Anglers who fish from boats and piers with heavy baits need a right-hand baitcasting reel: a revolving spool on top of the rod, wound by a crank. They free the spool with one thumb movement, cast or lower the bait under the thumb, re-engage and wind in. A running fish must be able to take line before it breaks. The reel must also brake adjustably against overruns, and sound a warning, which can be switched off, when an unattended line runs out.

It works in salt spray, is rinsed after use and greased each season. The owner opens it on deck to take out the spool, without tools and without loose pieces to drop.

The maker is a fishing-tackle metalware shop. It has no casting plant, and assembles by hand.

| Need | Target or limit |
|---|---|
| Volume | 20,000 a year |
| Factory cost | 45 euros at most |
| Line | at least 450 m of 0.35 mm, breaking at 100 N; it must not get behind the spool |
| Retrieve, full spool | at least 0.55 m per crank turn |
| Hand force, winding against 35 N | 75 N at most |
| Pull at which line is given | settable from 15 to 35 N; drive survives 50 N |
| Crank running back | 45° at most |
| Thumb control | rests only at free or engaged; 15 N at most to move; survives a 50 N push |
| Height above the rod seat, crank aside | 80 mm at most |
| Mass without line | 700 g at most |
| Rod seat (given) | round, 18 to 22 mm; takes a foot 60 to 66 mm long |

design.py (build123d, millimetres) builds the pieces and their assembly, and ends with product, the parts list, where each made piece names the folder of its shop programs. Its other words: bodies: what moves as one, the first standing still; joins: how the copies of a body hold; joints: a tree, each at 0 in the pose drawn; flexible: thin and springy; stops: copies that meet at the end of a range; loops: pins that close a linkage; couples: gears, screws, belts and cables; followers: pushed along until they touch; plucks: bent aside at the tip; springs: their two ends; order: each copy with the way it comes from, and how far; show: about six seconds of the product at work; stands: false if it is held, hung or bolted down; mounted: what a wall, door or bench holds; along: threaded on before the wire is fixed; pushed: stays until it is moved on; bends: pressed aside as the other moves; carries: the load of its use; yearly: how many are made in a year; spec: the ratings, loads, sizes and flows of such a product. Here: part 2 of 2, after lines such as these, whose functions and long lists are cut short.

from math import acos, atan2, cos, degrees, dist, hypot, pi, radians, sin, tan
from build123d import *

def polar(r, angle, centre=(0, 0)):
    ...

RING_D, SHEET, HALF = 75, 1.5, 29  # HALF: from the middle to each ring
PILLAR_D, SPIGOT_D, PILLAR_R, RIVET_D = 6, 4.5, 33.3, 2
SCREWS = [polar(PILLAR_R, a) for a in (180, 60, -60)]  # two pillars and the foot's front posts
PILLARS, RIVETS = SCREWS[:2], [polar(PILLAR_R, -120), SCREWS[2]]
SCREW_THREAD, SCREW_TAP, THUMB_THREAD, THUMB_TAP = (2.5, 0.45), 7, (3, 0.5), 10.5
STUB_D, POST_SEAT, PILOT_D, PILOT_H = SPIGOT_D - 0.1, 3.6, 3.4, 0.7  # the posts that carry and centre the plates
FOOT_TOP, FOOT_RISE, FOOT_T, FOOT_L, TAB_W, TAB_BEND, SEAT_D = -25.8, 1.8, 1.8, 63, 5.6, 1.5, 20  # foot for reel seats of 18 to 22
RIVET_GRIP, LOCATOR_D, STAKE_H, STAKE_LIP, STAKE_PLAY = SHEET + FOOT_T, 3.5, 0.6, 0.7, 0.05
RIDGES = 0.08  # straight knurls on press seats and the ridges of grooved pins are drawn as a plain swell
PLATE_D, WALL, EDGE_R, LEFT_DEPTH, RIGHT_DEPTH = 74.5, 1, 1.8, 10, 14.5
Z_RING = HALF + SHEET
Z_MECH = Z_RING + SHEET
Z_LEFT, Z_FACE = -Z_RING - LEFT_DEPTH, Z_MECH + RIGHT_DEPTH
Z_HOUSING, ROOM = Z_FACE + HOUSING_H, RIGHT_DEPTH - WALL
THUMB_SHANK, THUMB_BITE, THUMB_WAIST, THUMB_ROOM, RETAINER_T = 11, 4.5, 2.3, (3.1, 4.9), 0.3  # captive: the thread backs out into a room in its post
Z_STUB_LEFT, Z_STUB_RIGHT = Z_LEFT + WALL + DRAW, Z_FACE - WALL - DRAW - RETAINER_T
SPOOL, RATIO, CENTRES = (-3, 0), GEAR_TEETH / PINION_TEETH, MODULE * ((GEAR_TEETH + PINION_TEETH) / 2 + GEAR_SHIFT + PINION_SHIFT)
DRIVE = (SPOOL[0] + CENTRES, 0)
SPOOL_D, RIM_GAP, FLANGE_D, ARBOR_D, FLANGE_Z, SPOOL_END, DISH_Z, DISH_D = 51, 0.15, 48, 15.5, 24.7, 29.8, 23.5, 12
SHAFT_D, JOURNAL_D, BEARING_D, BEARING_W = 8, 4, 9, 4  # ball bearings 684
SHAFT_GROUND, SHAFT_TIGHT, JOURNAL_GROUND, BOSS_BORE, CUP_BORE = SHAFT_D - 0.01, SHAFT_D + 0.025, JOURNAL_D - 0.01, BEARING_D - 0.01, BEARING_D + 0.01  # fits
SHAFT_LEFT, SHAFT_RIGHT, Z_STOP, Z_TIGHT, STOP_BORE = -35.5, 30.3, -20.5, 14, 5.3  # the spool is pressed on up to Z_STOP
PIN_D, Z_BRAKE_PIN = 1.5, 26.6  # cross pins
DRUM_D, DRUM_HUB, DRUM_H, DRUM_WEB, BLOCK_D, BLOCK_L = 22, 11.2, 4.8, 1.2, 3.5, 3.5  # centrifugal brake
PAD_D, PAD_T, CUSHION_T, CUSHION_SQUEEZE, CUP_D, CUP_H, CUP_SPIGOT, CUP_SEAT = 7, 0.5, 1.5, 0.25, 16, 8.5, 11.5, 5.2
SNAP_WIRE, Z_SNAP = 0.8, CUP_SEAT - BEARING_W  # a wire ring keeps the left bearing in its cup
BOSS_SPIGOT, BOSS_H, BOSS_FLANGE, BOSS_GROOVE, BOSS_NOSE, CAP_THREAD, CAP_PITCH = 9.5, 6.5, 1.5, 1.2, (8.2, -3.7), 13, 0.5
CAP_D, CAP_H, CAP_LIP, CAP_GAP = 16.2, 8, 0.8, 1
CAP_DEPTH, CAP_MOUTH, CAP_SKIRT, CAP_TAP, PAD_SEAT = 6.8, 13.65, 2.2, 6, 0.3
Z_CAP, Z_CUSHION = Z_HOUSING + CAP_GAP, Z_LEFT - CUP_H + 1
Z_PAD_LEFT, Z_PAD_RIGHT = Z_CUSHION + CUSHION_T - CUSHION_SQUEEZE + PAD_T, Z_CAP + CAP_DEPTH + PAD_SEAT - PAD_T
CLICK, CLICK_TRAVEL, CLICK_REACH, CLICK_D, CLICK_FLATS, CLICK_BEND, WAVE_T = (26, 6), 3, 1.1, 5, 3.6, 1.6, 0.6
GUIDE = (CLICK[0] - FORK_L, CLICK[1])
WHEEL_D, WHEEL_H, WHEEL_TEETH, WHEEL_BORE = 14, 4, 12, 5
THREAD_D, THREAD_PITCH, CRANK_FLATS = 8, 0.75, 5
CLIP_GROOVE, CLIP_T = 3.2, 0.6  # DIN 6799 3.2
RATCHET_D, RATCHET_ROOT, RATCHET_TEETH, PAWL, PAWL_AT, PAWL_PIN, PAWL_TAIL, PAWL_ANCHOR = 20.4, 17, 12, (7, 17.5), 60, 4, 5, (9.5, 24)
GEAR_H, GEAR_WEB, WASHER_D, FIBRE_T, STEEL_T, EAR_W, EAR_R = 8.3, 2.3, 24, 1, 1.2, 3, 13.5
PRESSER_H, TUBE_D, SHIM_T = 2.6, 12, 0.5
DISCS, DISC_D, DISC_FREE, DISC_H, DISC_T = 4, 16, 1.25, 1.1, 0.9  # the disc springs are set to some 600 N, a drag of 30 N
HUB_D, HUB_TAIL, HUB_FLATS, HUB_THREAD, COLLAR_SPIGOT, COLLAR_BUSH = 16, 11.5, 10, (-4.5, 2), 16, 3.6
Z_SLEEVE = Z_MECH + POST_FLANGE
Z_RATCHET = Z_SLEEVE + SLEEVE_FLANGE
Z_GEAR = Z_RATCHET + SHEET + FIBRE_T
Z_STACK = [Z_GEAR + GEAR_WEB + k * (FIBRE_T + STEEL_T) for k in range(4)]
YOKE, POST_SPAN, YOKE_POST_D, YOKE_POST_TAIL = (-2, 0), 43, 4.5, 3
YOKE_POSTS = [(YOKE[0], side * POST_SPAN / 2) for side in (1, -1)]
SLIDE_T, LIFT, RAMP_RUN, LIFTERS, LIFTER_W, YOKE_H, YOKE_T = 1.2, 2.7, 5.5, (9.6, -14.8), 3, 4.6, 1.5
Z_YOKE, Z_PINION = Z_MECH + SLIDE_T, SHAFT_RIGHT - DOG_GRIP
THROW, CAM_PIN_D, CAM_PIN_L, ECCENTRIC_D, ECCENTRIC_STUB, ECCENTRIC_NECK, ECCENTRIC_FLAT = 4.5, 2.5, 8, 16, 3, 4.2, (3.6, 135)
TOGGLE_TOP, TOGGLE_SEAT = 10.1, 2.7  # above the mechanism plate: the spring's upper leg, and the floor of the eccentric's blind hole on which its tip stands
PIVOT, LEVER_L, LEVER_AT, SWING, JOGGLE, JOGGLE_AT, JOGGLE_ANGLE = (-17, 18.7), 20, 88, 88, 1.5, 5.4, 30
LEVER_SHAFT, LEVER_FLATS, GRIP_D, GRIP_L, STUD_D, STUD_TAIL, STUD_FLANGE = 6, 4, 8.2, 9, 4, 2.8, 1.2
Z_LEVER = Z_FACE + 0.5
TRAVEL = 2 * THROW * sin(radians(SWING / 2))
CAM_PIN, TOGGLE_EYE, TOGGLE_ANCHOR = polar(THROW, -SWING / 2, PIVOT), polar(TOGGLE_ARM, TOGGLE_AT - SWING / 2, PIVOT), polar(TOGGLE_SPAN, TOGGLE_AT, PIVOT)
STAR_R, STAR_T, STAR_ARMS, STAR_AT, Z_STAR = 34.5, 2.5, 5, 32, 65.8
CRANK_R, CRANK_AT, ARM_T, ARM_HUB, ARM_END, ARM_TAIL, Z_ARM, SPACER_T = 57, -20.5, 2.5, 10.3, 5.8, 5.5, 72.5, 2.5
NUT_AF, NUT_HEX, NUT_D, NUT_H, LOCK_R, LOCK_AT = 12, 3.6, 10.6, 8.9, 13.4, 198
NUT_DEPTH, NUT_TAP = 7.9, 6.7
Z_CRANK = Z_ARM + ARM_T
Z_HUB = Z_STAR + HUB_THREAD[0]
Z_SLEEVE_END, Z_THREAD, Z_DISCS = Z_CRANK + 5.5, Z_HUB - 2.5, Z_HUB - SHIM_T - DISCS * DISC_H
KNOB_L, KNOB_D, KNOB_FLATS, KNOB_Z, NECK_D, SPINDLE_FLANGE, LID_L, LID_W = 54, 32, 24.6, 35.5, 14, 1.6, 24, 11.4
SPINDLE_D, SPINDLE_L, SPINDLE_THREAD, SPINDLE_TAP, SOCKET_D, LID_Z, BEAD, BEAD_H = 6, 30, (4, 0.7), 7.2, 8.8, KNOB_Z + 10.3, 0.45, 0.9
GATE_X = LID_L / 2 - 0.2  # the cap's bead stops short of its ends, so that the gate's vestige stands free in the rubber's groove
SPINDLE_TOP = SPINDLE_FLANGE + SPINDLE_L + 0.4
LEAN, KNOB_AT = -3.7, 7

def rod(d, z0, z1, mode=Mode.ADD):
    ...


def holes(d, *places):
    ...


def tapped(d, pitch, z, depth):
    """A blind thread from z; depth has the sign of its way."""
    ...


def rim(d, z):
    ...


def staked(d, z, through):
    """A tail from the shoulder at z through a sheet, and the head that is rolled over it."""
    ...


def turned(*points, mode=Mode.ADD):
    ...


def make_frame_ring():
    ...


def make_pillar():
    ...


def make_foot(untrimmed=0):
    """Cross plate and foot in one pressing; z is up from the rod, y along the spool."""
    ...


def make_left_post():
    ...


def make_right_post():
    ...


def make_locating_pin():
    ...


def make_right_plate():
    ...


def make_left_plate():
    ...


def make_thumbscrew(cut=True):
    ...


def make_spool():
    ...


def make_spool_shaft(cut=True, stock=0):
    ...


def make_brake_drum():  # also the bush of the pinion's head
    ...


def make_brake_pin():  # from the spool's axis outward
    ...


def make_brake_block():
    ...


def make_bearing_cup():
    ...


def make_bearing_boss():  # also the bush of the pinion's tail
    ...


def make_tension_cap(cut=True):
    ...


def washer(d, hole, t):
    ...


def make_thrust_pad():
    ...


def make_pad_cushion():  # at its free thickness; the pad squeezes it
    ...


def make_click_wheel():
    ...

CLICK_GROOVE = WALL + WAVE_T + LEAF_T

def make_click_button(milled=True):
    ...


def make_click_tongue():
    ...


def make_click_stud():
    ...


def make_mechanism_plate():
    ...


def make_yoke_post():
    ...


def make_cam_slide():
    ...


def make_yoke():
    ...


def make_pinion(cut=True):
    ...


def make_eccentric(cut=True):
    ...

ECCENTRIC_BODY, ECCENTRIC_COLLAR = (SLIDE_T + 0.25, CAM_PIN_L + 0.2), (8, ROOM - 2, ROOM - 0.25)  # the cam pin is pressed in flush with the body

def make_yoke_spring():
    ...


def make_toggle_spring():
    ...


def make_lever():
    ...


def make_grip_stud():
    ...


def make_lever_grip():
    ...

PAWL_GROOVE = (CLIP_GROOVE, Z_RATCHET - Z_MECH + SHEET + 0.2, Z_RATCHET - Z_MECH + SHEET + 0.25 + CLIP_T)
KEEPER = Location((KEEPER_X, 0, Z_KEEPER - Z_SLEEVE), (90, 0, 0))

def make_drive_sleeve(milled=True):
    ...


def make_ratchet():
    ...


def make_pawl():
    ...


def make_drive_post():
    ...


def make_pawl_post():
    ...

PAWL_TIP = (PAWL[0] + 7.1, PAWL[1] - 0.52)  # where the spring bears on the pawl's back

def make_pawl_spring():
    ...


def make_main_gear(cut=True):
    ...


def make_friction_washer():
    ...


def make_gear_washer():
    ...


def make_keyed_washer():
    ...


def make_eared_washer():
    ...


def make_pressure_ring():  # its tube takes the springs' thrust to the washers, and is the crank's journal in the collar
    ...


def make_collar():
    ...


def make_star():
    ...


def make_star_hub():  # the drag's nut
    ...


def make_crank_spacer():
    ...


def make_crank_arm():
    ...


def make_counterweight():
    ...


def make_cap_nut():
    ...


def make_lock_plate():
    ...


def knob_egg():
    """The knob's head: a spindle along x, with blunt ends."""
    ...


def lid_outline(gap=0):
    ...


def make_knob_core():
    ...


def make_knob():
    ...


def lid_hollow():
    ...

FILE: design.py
def make_knob_cap():
    with BuildPart() as p:
        loft([lid_outline(0.15), Pos(0, 0, 7) * lid_outline(0.29)], ruled=True)
        add(Pos(0, 0, -LID_Z) * knob_egg(), mode=Mode.INTERSECT)
        loft([Pos(0, 0, z) * lid_outline(gap) for z, gap in ((0, 0.1), (BEAD_H - 0.4, -BEAD), (BEAD_H, -BEAD))], ruled=True)  # snaps under the rubber
        Box(2 * GATE_X, LID_L, LID_L, mode=Mode.INTERSECT)
        add(lid_hollow(), mode=Mode.SUBTRACT)
        holes(1, (0, 0))  # oil hole
    return p.part


def make_knob_spindle(drilled=True):
    with BuildPart() as p:
        rod(12, 0, SPINDLE_FLANGE)
        rod(SPINDLE_D, 0, SPINDLE_TOP)
        staked(ARM_TAIL, 0, -ARM_T)
        if drilled:
            tapped(*SPINDLE_THREAD, SPINDLE_TOP, -SPINDLE_TAP)
    return p.part


# Bought parts
def screw(d, length, head, height, cross):
    with BuildPart() as p:
        rod(head, 0, height)
        fillet(rim(head, height), 0.55 * height)
        rod(d, -length, 0)
        with Locations((0, 0, height)), PolarLocations(0, 1 + cross, angular_range=180):
            Box(0.55 * head if cross else head, 0.7, height, mode=Mode.SUBTRACT)
    return p.part


def rivet():
    with BuildPart() as p:
        turned((0, 1.2), (1.75, 1.2, 1.15), (1.75, 0), (1, 0), (1, -RIVET_GRIP), (1.75, -RIVET_GRIP), (1.75, -RIVET_GRIP - 1.2, 1.15), (0, -RIVET_GRIP - 1.2))
    return p.part


def e_clip():
    with BuildPart() as p:
        add(washer(7, CLIP_GROOVE, CLIP_T))
        Box(7, 2.6, 2, align=(Align.MIN, Align.CENTER, Align.CENTER), mode=Mode.SUBTRACT)
    return p.part


def grooved_pin(d, length, grooved):
    with BuildPart() as p:
        rod(d, -length / 2, length / 2)
        chamfer(p.edges().filter_by(GeomType.CIRCLE), d / 10)
        rod(d + RIDGES, -grooved / 2, grooved / 2)
    return p.part


def dowel_pin(d, length):
    with BuildPart() as p:
        rod(d, 0, length)
        chamfer(p.edges().filter_by(GeomType.CIRCLE), d / 10)
    return p.part


def snap_ring():
    with BuildPart() as p:
        Torus(BEARING_D / 2, SNAP_WIRE / 2)
        Box(BEARING_D, 3, 2, align=(Align.MIN, Align.CENTER, Align.CENTER), mode=Mode.SUBTRACT)
    return p.part


def disc_spring():  # as squeezed
    with BuildPart() as p:
        turned((4.1, 0), (DISC_D / 2, DISC_H - DISC_T), (DISC_D / 2, DISC_H), (4.1, DISC_T))
    return p.part


REEL = Pos(0, 0, RING_D / 2) * Plane.XZ.location * Rot(0, 0, LEAN)
FLIP = Rot(180, 0, 0)


def at(place, z, angle=0):
    return REEL * Pos(*place, z) * Rot(0, 0, angle)


O, KNOB, WEIGHT, GRIP = (0, 0), polar(CRANK_R, CRANK_AT, DRIVE), polar(-CRANK_R, CRANK_AT, DRIVE), polar(LEVER_L, LEVER_AT, PIVOT)
Z_KNOB, Z_BEARINGS = Z_CRANK + SPINDLE_FLANGE, (Z_LEFT - CUP_SEAT, Z_HOUSING + BOSS_H - BEARING_W)
BLOCK_IN, BLOCK_OUT = SHAFT_TIGHT / 2 + 0.02, (DRUM_D**2 - BLOCK_D**2) ** 0.5 / 2 - BLOCK_L

if __name__ == "__main__":
    ring, pillar, thumbscrew, pad, fibre, keyed = make_frame_ring(), make_pillar(), make_thumbscrew(), make_thrust_pad(), make_friction_washer(), make_keyed_washer()
    slotted, clip, yoke_post, yoke_spring, block, brake_pin = screw(2.5, 6, 5, 1.5, False), e_clip(), make_yoke_post(), make_yoke_spring(), make_brake_block(), make_brake_pin()
    assembly = Compound(children=[
        *[at(O, z) * ring for z in (-Z_RING, HALF)],  # Frame ring
        *[at(place, 0) * pillar for place in PILLARS],  # Pillar
        at((0, FOOT_TOP), 0) * Rot(-90, 0, 0) * make_foot(),  # Foot
        at(RIVETS[0], FOOT_T - HALF) * rivet(),  # Rivet
        at(RIVETS[1], -Z_RING) * FLIP * make_left_post(),  # Left post
        at(RIVETS[1], Z_RING) * make_right_post(),  # Right post
        at(RIVETS[0], Z_RING) * make_locating_pin(),  # Locating pin
        at(O, -Z_RING) * FLIP * make_left_plate(),  # Left plate
        at(SPOOL, Z_LEFT) * FLIP * make_bearing_cup(),  # Bearing cup
        at(SPOOL, Z_CUSHION) * make_pad_cushion(),  # Pad cushion
        *[at(SPOOL, z) * pad for z in (Z_PAD_LEFT - PAD_T, Z_PAD_RIGHT)],  # Thrust pad
        *[at(SPOOL, z) * washer(BEARING_D, 5.7, BEARING_W) for z in Z_BEARINGS],  # Bearing outer ring
        *[at(SPOOL, z) * washer(5.6, JOURNAL_D, BEARING_W) for z in Z_BEARINGS],  # Bearing inner ring
        at(SPOOL, Z_LEFT - Z_SNAP + SNAP_WIRE / 2) * snap_ring(),  # Snap ring
        at(GUIDE, Z_LEFT + WALL) * make_click_stud(),  # Click stud
        at(CLICK, Z_LEFT) * make_click_button(),  # Click button
        at(CLICK, Z_LEFT + WALL) * washer(10, 5.3, WAVE_T),  # Wave washer
        at(CLICK, Z_LEFT + WALL + WAVE_T) * make_click_tongue(),  # Click tongue
        at(CLICK, Z_LEFT + CLICK_GROOVE, 180) * clip,  # Clip-1
        at(SPOOL, 0) * make_spool(),  # Spool
        at(SPOOL, 0) * make_spool_shaft(),  # Spool shaft
        at(SPOOL, SHAFT_LEFT, 180 / WHEEL_TEETH) * make_click_wheel(),  # Click wheel
        *[at(SPOOL, Z_BRAKE_PIN, a) * Rot(0, 90, 0) * brake_pin for a in (0, 180)],  # Brake pin
        *[at(SPOOL, Z_BRAKE_PIN, a) * Rot(0, 90, 0) * Pos(0, 0, BLOCK_IN) * block for a in (0, 180)],  # Brake block
        at(O, Z_RING) * make_mechanism_plate(),  # Mechanism plate
        at(SPOOL, Z_RING) * make_brake_drum(),  # Brake drum
        *[at(place, Z_MECH) * yoke_post for place in YOKE_POSTS],  # Yoke post
        at(YOKE, Z_MECH) * make_cam_slide(),  # Cam slide
        at(YOKE, Z_YOKE) * make_yoke(),  # Yoke
        *[at(place, Z_YOKE + YOKE_H) * yoke_spring for place in YOKE_POSTS],  # Yoke spring
        at(SPOOL, Z_PINION) * make_pinion(),  # Pinion
        at(PIVOT, Z_MECH, LEVER_AT - 90) * make_eccentric(),  # Eccentric

        at(CAM_PIN, Z_MECH + ECCENTRIC_BODY[1] - CAM_PIN_L) * dowel_pin(CAM_PIN_D, CAM_PIN_L),  # Cam pin
        at(O, Z_MECH) * make_toggle_spring(),  # Toggle spring
        at(PAWL, Z_MECH) * make_pawl_post(),  # Pawl post
        at(PAWL, Z_RATCHET) * make_pawl(),  # Pawl
        at(O, Z_MECH) * make_pawl_spring(),  # Pawl spring
        at(PAWL, Z_MECH + PAWL_GROOVE[1], -45) * clip,  # Clip-2
        at(DRIVE, Z_MECH) * make_drive_post(),  # Drive post
        at(DRIVE, Z_SLEEVE, CRANK_AT) * make_drive_sleeve(),  # Drive sleeve
        at(DRIVE, Z_SLEEVE, CRANK_AT) * KEEPER * grooved_pin(PIN_D, 8, 7),  # Keeper pin
        at(DRIVE, Z_RATCHET, CRANK_AT) * make_ratchet(),  # Ratchet
        at(DRIVE, Z_GEAR - FIBRE_T) * make_gear_washer(),  # Gear washer
        at(DRIVE, Z_GEAR) * make_main_gear(),  # Main gear
        *[at(DRIVE, z) * fibre for z in Z_STACK[:3]],  # Friction washer
        *[at(DRIVE, z + FIBRE_T, CRANK_AT) * keyed for z in Z_STACK[::2]],  # Keyed washer
        at(DRIVE, Z_STACK[1] + FIBRE_T) * make_eared_washer(),  # Eared washer
        at(DRIVE, Z_STACK[3]) * make_pressure_ring(),  # Pressure ring
        *[at(DRIVE, Z_DISCS + (k + k % 2) * DISC_H) * Rot(180 * k, 0, 0) * disc_spring() for k in range(DISCS)],  # Disc spring
        at(DRIVE, Z_HUB - SHIM_T) * washer(14, THREAD_D + 0.1, SHIM_T),  # Thrust washer
        at(O, Z_MECH) * make_right_plate(),  # Right plate
        at(SPOOL, Z_HOUSING) * make_bearing_boss(),  # Bearing boss
        at(SPOOL, Z_HOUSING + BOSS_FLANGE + BOSS_GROOVE / 2) * Torus(CAP_THREAD / 2, 0.5),  # O-ring
        at(SPOOL, Z_CAP) * make_tension_cap(),  # Tension cap
        at(DRIVE, Z_HOUSING) * make_collar(),  # Collar
        *[at(place, Z_FACE, a) * slotted for place, a in zip(YOKE_POSTS, (100, -30))],  # Plate screw
        *[at(place, Z_FACE, a) * thumbscrew for place, a in zip(SCREWS, (40, 95, 70))],  # Thumbscrew
        *[at(place, Z_STUB_RIGHT) * washer(STUB_D, THUMB_WAIST + 0.1, RETAINER_T) for place in SCREWS],  # Retainer
        at(PIVOT, Z_LEVER, LEVER_AT) * make_lever(),  # Lever
        at(PIVOT, Z_LEVER + SHEET) * washer(6, 2.7, 0.5),  # Lever washer
        at(PIVOT, Z_LEVER + SHEET + 0.5) * slotted,  # Plate screw-3
        *[at(place, Z_LEFT) * FLIP * slotted for place in SCREWS],  # Plate screw
        at(GRIP, Z_LEVER + JOGGLE) * make_grip_stud(),  # Grip stud
        at(GRIP, Z_LEVER + JOGGLE - STUD_FLANGE) * FLIP * make_lever_grip(),  # Lever grip
        at(DRIVE, Z_STAR, STAR_AT) * make_star(),  # Star
        at(DRIVE, Z_STAR, STAR_AT) * make_star_hub(),  # Star hub
        at(DRIVE, Z_ARM - SPACER_T, CRANK_AT) * make_crank_spacer(),  # Crank spacer
        at(DRIVE, Z_ARM, CRANK_AT) * make_crank_arm(),  # Crank arm
        at(WEIGHT, Z_CRANK) * make_counterweight(),  # Counterweight
        at(KNOB, Z_CRANK) * make_knob_spindle(),  # Knob spindle
        at(KNOB, Z_CRANK + SPINDLE_TOP) * screw(4, 6, 8, 3.1, True),  # Knob screw
        at(KNOB, Z_KNOB, KNOB_AT) * make_knob_core(),  # Knob core
        at(KNOB, Z_KNOB, KNOB_AT) * make_knob(),  # Knob
        at(KNOB, Z_KNOB + LID_Z, KNOB_AT) * make_knob_cap(),  # Knob cap
        at(DRIVE, Z_CRANK, CRANK_AT + LOCK_AT) * make_cap_nut(),  # Cap nut
        at(DRIVE, Z_CRANK, CRANK_AT + LOCK_AT) * make_lock_plate(),  # Lock plate
        at(polar(LOCK_R, CRANK_AT + LOCK_AT, DRIVE), Z_CRANK + SHEET) * screw(2.5, 4, 5, 2.1, True),  # Lock screw
    ])


def point(place, z):
    return list(at(place, z).position)


def way(x, y, z):
    return list(at((x, y), z).position - at(O, 0).position)


def made(name, material, finish, **more):
    return {name: {"folder": name.lower().replace(" ", "_"), "material": material, "finish": finish, **more}}


def thread(male, d, pitch, z0, z1, place=O):
    return {"male": male, "d": d, "pitch": pitch, "from": [*place, z0], "to": [*place, z1]}


def put(names, side=1, travel=30, **more):
    return {"put": copies(names), "from": way(0, 0, side) if side in (1, -1) else side, "travel": travel, **more}


def copies(names):
    """'Pillar*2, Foot' stands for Pillar-1, Pillar-2 and Foot-1."""
    split = [name.partition("*") for name in names.split(", ")]
    return [n if n[0] == "@" or n[-1].isdigit() else f"{n}-{k + 1}" for n, _, count in split for k in range(int(count or 1))]


def joined(how, one, others):
    return [[other, *copies(one), how] for other in copies(others)]


def joint(name, kind, on, moves, place, z, axis, **more):
    return {"name": name, "type": kind, "on": on, "moves": moves, "at": point(place, z), "axis": axis, **more}


OUT, IN = way(0, 0, 1), way(0, 0, -1)
CUT_BRASS, BRASS, STEEL, CUT_STEEL, SPRING = "brass C360", "brass C260", "stainless steel 304", "stainless steel 303", "stainless spring steel 301"
HARD, LINING = "stainless steel 420", "phenolic laminate"
A2 = {"material": STEEL, "finish": "stainless steel"}
MOST_DRAG, LINE_BREAKS = 55, 100  # newtons on the line
STAR_TRAVEL = (DISCS * (DISC_T - DISC_H), Z_ARM - SPACER_T - Z_STAR - STAR_T - STAKE_H)  # from flat springs to the crank spacer

product = {
    "name": "Round baitcasting reel",
    "yearly": 20000,
    "pieces": {
        **made("Frame ring", BRASS, "chrome"),
        **made("Pillar", CUT_BRASS, "chrome", threads=[thread(False, *THUMB_THREAD, Z_STUB_RIGHT - THUMB_ROOM[1], Z_STUB_RIGHT - THUMB_TAP)]),
        **made("Left post", BRASS, "chrome", set=True),
        **made("Right post", BRASS, "chrome", set=True, threads=[thread(False, *THUMB_THREAD, Z_STUB_RIGHT - Z_RING - THUMB_ROOM[1], Z_STUB_RIGHT - Z_RING - THUMB_TAP)]),
        **made("Foot", BRASS, "chrome"),
        **made("Locating pin", STEEL, "stainless steel", set=True),
        **made("Left plate", "aluminium 3003-H14", "#0e0e10 anodised"),
        **made("Right plate", "aluminium 3003-H14", "#0e0e10 anodised"),
        **made("Thumbscrew", CUT_BRASS, "chrome", threads=[thread(True, *THUMB_THREAD, THUMB_BITE - THUMB_SHANK, -THUMB_SHANK)]),
        **made("Spool", "aluminium 6061-T6", "aluminium"),
        **made("Spool shaft", HARD, "stainless steel"),
        **made("Brake drum", BRASS, "brass", set=True),
        **made("Brake pin", STEEL, "stainless steel"),
        **made("Brake block", "acetal (POM)", "white plastic"),
        **made("Bearing cup", BRASS, "chrome", set=True),
        **made("Bearing boss", BRASS, "chrome", set=True, threads=[thread(True, CAP_THREAD, CAP_PITCH, BOSS_FLANGE + BOSS_GROOVE, BOSS_H)]),
        **made("Tension cap", CUT_BRASS, "chrome", threads=[thread(False, CAP_THREAD, CAP_PITCH, CAP_SKIRT, CAP_TAP)]),
        **made("Thrust pad", "phosphor bronze", "bronze"),
        **made("Pad cushion", "rubber NBR", "black rubber"),
        **made("Click wheel", "PA6", "white plastic"),
        **made("Click button", CUT_BRASS, "chrome"),
        **made("Click tongue", SPRING, "stainless steel", flexible=True),
        **made("Click stud", STEEL, "stainless steel", set=True),
        **made("Mechanism plate", BRASS, "chrome"),
        **made("Yoke post", BRASS, "brass", set=True, threads=[thread(False, *SCREW_THREAD, ROOM + PILOT_H, ROOM + PILOT_H - SCREW_TAP)]),
        **made("Cam slide", STEEL, "stainless steel"),
        **made("Yoke", "acetal (POM)", "white plastic"),
        **made("Yoke spring", SPRING, "stainless steel"),
        **made("Pinion", HARD, "stainless steel"),
        **made("Eccentric", CUT_BRASS, "brass"),
        **made("Toggle spring", SPRING, "stainless steel", flexible=True),
        **made("Lever", STEEL, "chrome"),
        **made("Grip stud", BRASS, "chrome", set=True),
        **made("Lever grip", "PP", "black plastic"),
        **made("Drive post", "phosphor bronze", "bronze", set=True),
        **made("Drive sleeve", HARD, "stainless steel", threads=[thread(True, THREAD_D, THREAD_PITCH, Z_THREAD - Z_SLEEVE, Z_SLEEVE_END - Z_SLEEVE)]),
        **made("Ratchet", HARD, "stainless steel"),
        **made("Pawl", HARD, "stainless steel"),
        **made("Pawl post", STEEL, "stainless steel", set=True),
        **made("Pawl spring", SPRING, "stainless steel", flexible=True),
        **made("Main gear", "brass CW617N", "brass"),
        **made("Friction washer", LINING, "dark grey plastic"),
        **made("Gear washer", LINING, "dark grey plastic"),
        **made("Keyed washer", STEEL, "stainless steel"),
        **made("Eared washer", STEEL, "stainless steel"),
        **made("Pressure ring", CUT_STEEL, "stainless steel"),
        **made("Collar", BRASS, "chrome", set=True),
        **made("Star", BRASS, "satin chrome"),
        **made("Star hub", BRASS, "chrome", set=True, threads=[thread(False, THREAD_D, THREAD_PITCH, *HUB_THREAD)]),
        **made("Crank spacer", STEEL, "stainless steel"),
        **made("Crank arm", HARD, "satin chrome"),
        **made("Counterweight", BRASS, "chrome", set=True),
        **made("Cap nut", CUT_BRASS, "chrome", threads=[thread(False, THREAD_D, THREAD_PITCH, 0, NUT_TAP)]),
        **made("Lock plate", BRASS, "chrome"),
        **made("Knob spindle", STEEL, "stainless steel", set=True),
        **made("Knob core", "PA6-GF30", "black plastic"),
        **made("Knob", "rubber CR", "#303032 rubber"),
        **made("Knob cap", "ASA", "black plastic"),
        "Rivet": {"bought": f"RIVET {RIVET_D}x{RIVET_GRIP:g}", **A2},
        "Lock screw": {"bought": "ISO 7045 M2.5x4 pan head screw with locking patch", **A2, "threads": [thread(True, *SCREW_THREAD, 0, -4)]},
        "Knob screw": {"bought": "ISO 7045 M4x6 pan head screw with locking patch", **A2, "threads": [thread(True, *SPINDLE_THREAD, 0, -6)]},
        "Plate screw": {"bought": "ISO 1580 M2.5x6 slotted pan head screw with locking patch", **A2, "threads": [thread(True, *SCREW_THREAD, 0, -6)]},
        "Lever washer": {"bought": "ISO7089 M2.5", **A2},
        "Bearing outer ring": {"bought": "BEARING 684", "material": HARD},
        "Bearing inner ring": {"bought": "BEARING 684", "material": HARD},
        "Wave washer": {"bought": "wave washer 10 x 5.3 x 0.2, free height 1.1", "finish": "stainless steel", "material": SPRING, "flexible": True},
        "Clip": {"bought": "DIN6799 3.2", **A2},
        "Cam pin": {"bought": f"ISO2338 {CAM_PIN_D}x{CAM_PIN_L}", **A2},
        "Keeper pin": {"bought": "grooved pin ISO 8740 1.5x8", **A2},
        "Snap ring": {"bought": f"round wire snap ring {BEARING_D} x {SNAP_WIRE} for bores", "finish": "stainless steel", "material": SPRING, "flexible": True},
        "Retainer": {"bought": "push-on retaining washer for captive M3 screws, 4.4 x 2.4 x 0.3", "finish": "stainless steel", "material": SPRING, "flexible": True},
        "Thrust washer": {"bought": "shim ring DIN 988 8 x 14 x 0.5", "finish": "stainless steel", "material": SPRING},
        "O-ring": {"bought": "ORING 12x1"},
        "Disc spring": {"bought": f"disc spring DIN 2093 A16, 16 x 8.2 x {DISC_T}, free height {DISC_FREE}", "finish": "stainless steel", "material": SPRING, "flexible": True},
    },
    "bodies": {
        "frame": copies("Frame ring*2"),
        "spool": copies("Spool, Spool shaft, Click wheel, Brake pin*2, Bearing inner ring*2"),
        "block 1": ["Brake block-1"],
        "block 2": ["Brake block-2"],
        "gear": copies("Main gear, Eared washer"),
        # The friction washers float between gear and crank
        "crank": copies("Drive sleeve, Keeper pin, Ratchet, Gear washer, Friction washer*3, Keyed washer*2, Pressure ring, Disc spring*4, "
                        "Crank spacer, Crank arm, Counterweight, Knob spindle, Knob screw, Cap nut, Lock plate, Lock screw"),
        "star": copies("Star, Star hub, Thrust washer"),
        "knob": copies("Knob, Knob core, Knob cap"),
        "pawl": ["Pawl-1"],
        "lever": copies("Lever, Grip stud, Lever grip, Eccentric, Cam pin, Lever washer, Plate screw-3"),
        "slide": ["Cam slide-1"],
        "yoke": ["Yoke-1"],
        "pinion": ["Pinion-1"],
        "cap": copies("Tension cap, Thrust pad-2"),
        "clicker": copies("Click button, Click tongue, Wave washer, Clip-1"),
    },
    "joins": [
        *joined("press", "Frame ring-1", "Pillar*2, Left post"), *joined("press", "Frame ring-2", "Pillar*2, Right post"),
        *joined("stake", "Foot", "Locating pin, Left post, Right post"),  # each tail runs through a ring and a tab
        *joined("stake", "Left plate", "Bearing cup, Click stud"), *joined("stake", "Right plate", "Bearing boss, Collar"),
        *joined("snap", "Bearing cup", "Snap ring"), *joined("press", "Bearing boss", "Bearing outer ring-2"), *joined("press", "Tension cap", "Thrust pad-2"),
        *joined("press", "Spool shaft", "Spool, Click wheel, Brake pin*2"),
        *joined("stake", "Mechanism plate", "Brake drum, Yoke post*2, Pawl post, Drive post"),
        *joined("press", "Eccentric", "Cam pin"), *joined("stake", "Lever", "Grip stud"), *joined("press", "Grip stud", "Lever grip"),
        *joined("press", "Drive sleeve", "Keeper pin"), *joined("stake", "Star", "Star hub"), *joined("stake", "Crank arm", "Counterweight, Knob spindle"),
        *joined("overmould", "Knob core", "Knob"), *joined("snap", "Knob", "Knob cap"),
    ],
    "joints": [
        joint("wind", "hinge", "frame", "gear", DRIVE, Z_GEAR, IN, holds_by="hand"),
        joint("drag", "hinge", "gear", "crank", DRIVE, Z_GEAR, IN, holds_by=["Friction washer-1", "Main gear-1"]),
        joint("knob", "hinge", "crank", "knob", KNOB, Z_KNOB, OUT),
        joint("star", "screw", "crank", "star", DRIVE, Z_STAR, OUT, pitch=THREAD_PITCH, range=[360 * lift / THREAD_PITCH for lift in STAR_TRAVEL], holds_by=["Disc spring-4", "Thrust washer-1"]),
        joint("pawl", "hinge", "frame", "pawl", PAWL, Z_RATCHET, OUT, range=[-1, 8]),
        joint("lever", "hinge", "frame", "lever", PIVOT, Z_LEVER, OUT, range=[0, SWING], holds_by=["Toggle spring-1", "Eccentric-1"]),
        joint("slide", "slide", "frame", "slide", YOKE, Z_MECH, way(0, 1, 0), range=[0, TRAVEL]),
        joint("yoke", "slide", "frame", "yoke", YOKE, Z_YOKE, OUT, range=[0, LIFT]),
        joint("pinion", "hinge", "yoke", "pinion", SPOOL, Z_GEAR, OUT),
        joint("spool", "hinge", "frame", "spool", SPOOL, 0, OUT),
        *[joint(f"block {k}", "slide", "spool", f"block {k}", SPOOL, Z_BRAKE_PIN, way(side, 0, 0), range=[0, BLOCK_OUT - BLOCK_IN], holds_by="load") for k, side in ((1, 1), (2, -1))],
        joint("cap", "screw", "frame", "cap", SPOOL, Z_CAP, OUT, pitch=CAP_PITCH, range=[0, 360 * (BOSS_H - CAP_GAP - CAP_SKIRT) / CAP_PITCH + 180], holds_by=["O-ring-1", "Tension cap-1"], comes_out=True),
        joint("clicker", "slide", "frame", "clicker", CLICK, Z_LEFT, way(-1, 0, 0), range=[0, CLICK_TRAVEL], holds_by=["Click tongue-1", "Click stud-1"]),
    ],
    "stops": [{"joint": "lever", "at": a, "between": ["Cam slide-1", "Yoke post-1"]} for a in (0, SWING)],
    "loops": [{"between": ["slide", "lever"], "type": "slot", "at": point(CAM_PIN, Z_MECH + SLIDE_T / 2), "axis": OUT, "along": way(1, 0, 0)}],
    "couples": [
        {"follows": "pinion", "drive": "wind", "ratio": RATIO, "between": ["Pinion-1", "Main gear-1"]},
    ],
    "followers": [
        {"joint": "yoke", "between": ["Yoke-1", "Cam slide-1"], "toward": -1},
        {"joint": "pawl", "between": ["Pawl-1", "Ratchet-1"], "toward": -1},
        {"joint": "spool", "between": ["Spool shaft-1", "Pinion-1"], "pushed": True},
    ],
    "bends": [["Disc spring-4", "Thrust washer-1"], ["Click tongue-1", "Click stud-1"]],
    "plucks": [["Click tongue-1", "Click wheel-1"]],
    "springs": [
        *[{"copy": f"Yoke spring-{k + 1}", "from": ["yoke", point(place, Z_YOKE + YOKE_H)], "to": ["frame", point(place, Z_FACE - WALL)]} for k, place in enumerate(YOKE_POSTS)],
        {"copy": "Toggle spring-1", "from": ["frame", point(TOGGLE_ANCHOR, Z_MECH - 3)], "to": ["lever", point(TOGGLE_EYE, Z_MECH + TOGGLE_SEAT + 0.6)]},
        {"copy": "Pawl spring-1", "from": ["frame", point(PAWL_ANCHOR, Z_MECH - 1)], "to": ["pawl", point(PAWL_TIP, Z_RATCHET + 1)]},
    ],

    "order": [
        put("Frame ring-1"), put("Pillar*2"), put("Foot"), put("Frame ring-2"), put("Rivet"), put("Left post", -1), put("Right post, Locating pin"),
        {"group": "left side", "steps": [
            put("Left plate"), put("Bearing cup", -1), put("Pad cushion"), put("Thrust pad-1"), put("Bearing outer ring-1, Bearing inner ring-1"), put("Snap ring"),
            put("Click stud"), put("Click button", -1), put("Wave washer"), put("Click tongue"), put("Clip-1", way(1, 0, 0), 7)]},
        put("@left side", -1), put("Plate screw-4, Plate screw-5, Plate screw-6", -1),
        {"group": "spool", "steps": [
            put("Spool shaft"),
            {"group": "front brake", "steps": [put("Brake pin-1"), put("Brake block-1", way(-1, 0, 0), 10)]}, put("@front brake", way(1, 0, 0), 16),
            {"group": "rear brake", "steps": [put("Brake pin-2"), put("Brake block-2", way(1, 0, 0), 10)]}, put("@rear brake", way(-1, 0, 0), 16),
            put("Spool", -1, 80), put("Click wheel", -1)]},
        put("@spool", 1, 120),
        {"group": "right side", "steps": [
            put("Mechanism plate"), put("Brake drum", -1), put("Yoke post*2, Pawl post, Drive post"), put("Cam slide"),
            {"group": "eccentric", "steps": [put("Eccentric"), put("Cam pin", -1)]}, put("@eccentric"), put("Toggle spring"),
            {"group": "clutch", "steps": [put("Yoke"), put("Pinion", way(1, 0, 0), 12)]}, put("@clutch"), put("Yoke spring*2"),
            put("Drive sleeve", 1, 60), put("Keeper pin", way(*polar(1, CRANK_AT + 90), 0), 10), put("Ratchet", 1, 60), put("Pawl spring"), put("Pawl"), put("Clip-2", way(-1, 1, 0), 6),
            *[put(name, 1, 60) for name in ("Gear washer", "Main gear", "Friction washer-1", "Keyed washer-1", "Friction washer-2", "Eared washer", "Friction washer-3", "Keyed washer-2",
                                            "Pressure ring")],
            {"group": "cover", "steps": [put("Right plate"), put("Bearing boss, Collar"), put("Thumbscrew*3"), put("Retainer*3", -1, 12)]}, put("@cover", 1, 60), put("Plate screw*2"),
            {"group": "lever", "steps": [put("Lever"), put("Grip stud", -1), put("Lever grip", -1)]}, put("@lever"), put("Lever washer"), put("Plate screw-3")]},
        put("@right side", 1, 60), put("Bearing outer ring-2, Bearing inner ring-2"), put("O-ring"),

        {"group": "cap", "steps": [put("Tension cap"), put("Thrust pad-2", -1)]}, put("@cap"),
        *[put(name) for name in copies("Disc spring*4")],  # into the collar's counterbore: they are wider than its bush
        put("Thrust washer"), {"group": "star", "steps": [put("Star hub"), put("Star")]}, put("@star", 1, 40), put("Crank spacer"),
        {"group": "crank", "steps": [
            put("Crank arm"), put("Counterweight"), put("Knob spindle"),
            {"group": "knob", "steps": [put("Knob core"), put("Knob", 1, 60)]},  # the rubber is moulded round the core
            put("@knob", 1, 40), put("Knob screw"), put("Knob cap")]},
        put("@crank"), put("Cap nut"), put("Lock plate"), put("Lock screw"),
    ],
    "show": [
        {"move": {"lever": SWING}, "seconds": 0.8}, {"move": {"lever": 0}, "seconds": 0.7}, {"move": {"star": 288}, "seconds": 0.6}, {"move": {"star": 0}, "seconds": 0.6},
        {"move": {"wind": 720, "knob": 720}, "seconds": 3.5, "steady": True},
    ],
    "carries": [{"on": ["Spool-1"], "newtons": LINE_BREAKS, "way": way(1, 0, 0)}],
    "spec": {
        "grams": 600,
        "loads": [{"joint": "wind", "newton_metres": MOST_DRAG * FLANGE_D / 2000 * RATIO}, {"joint": "lever", "newtons": 50}],
        "work": [{"drive": "lever", "by": "finger", "out": "yoke", "travel": LIFT}],
    },
    "stands": False,
    "mounted": ["Foot-1"],
}
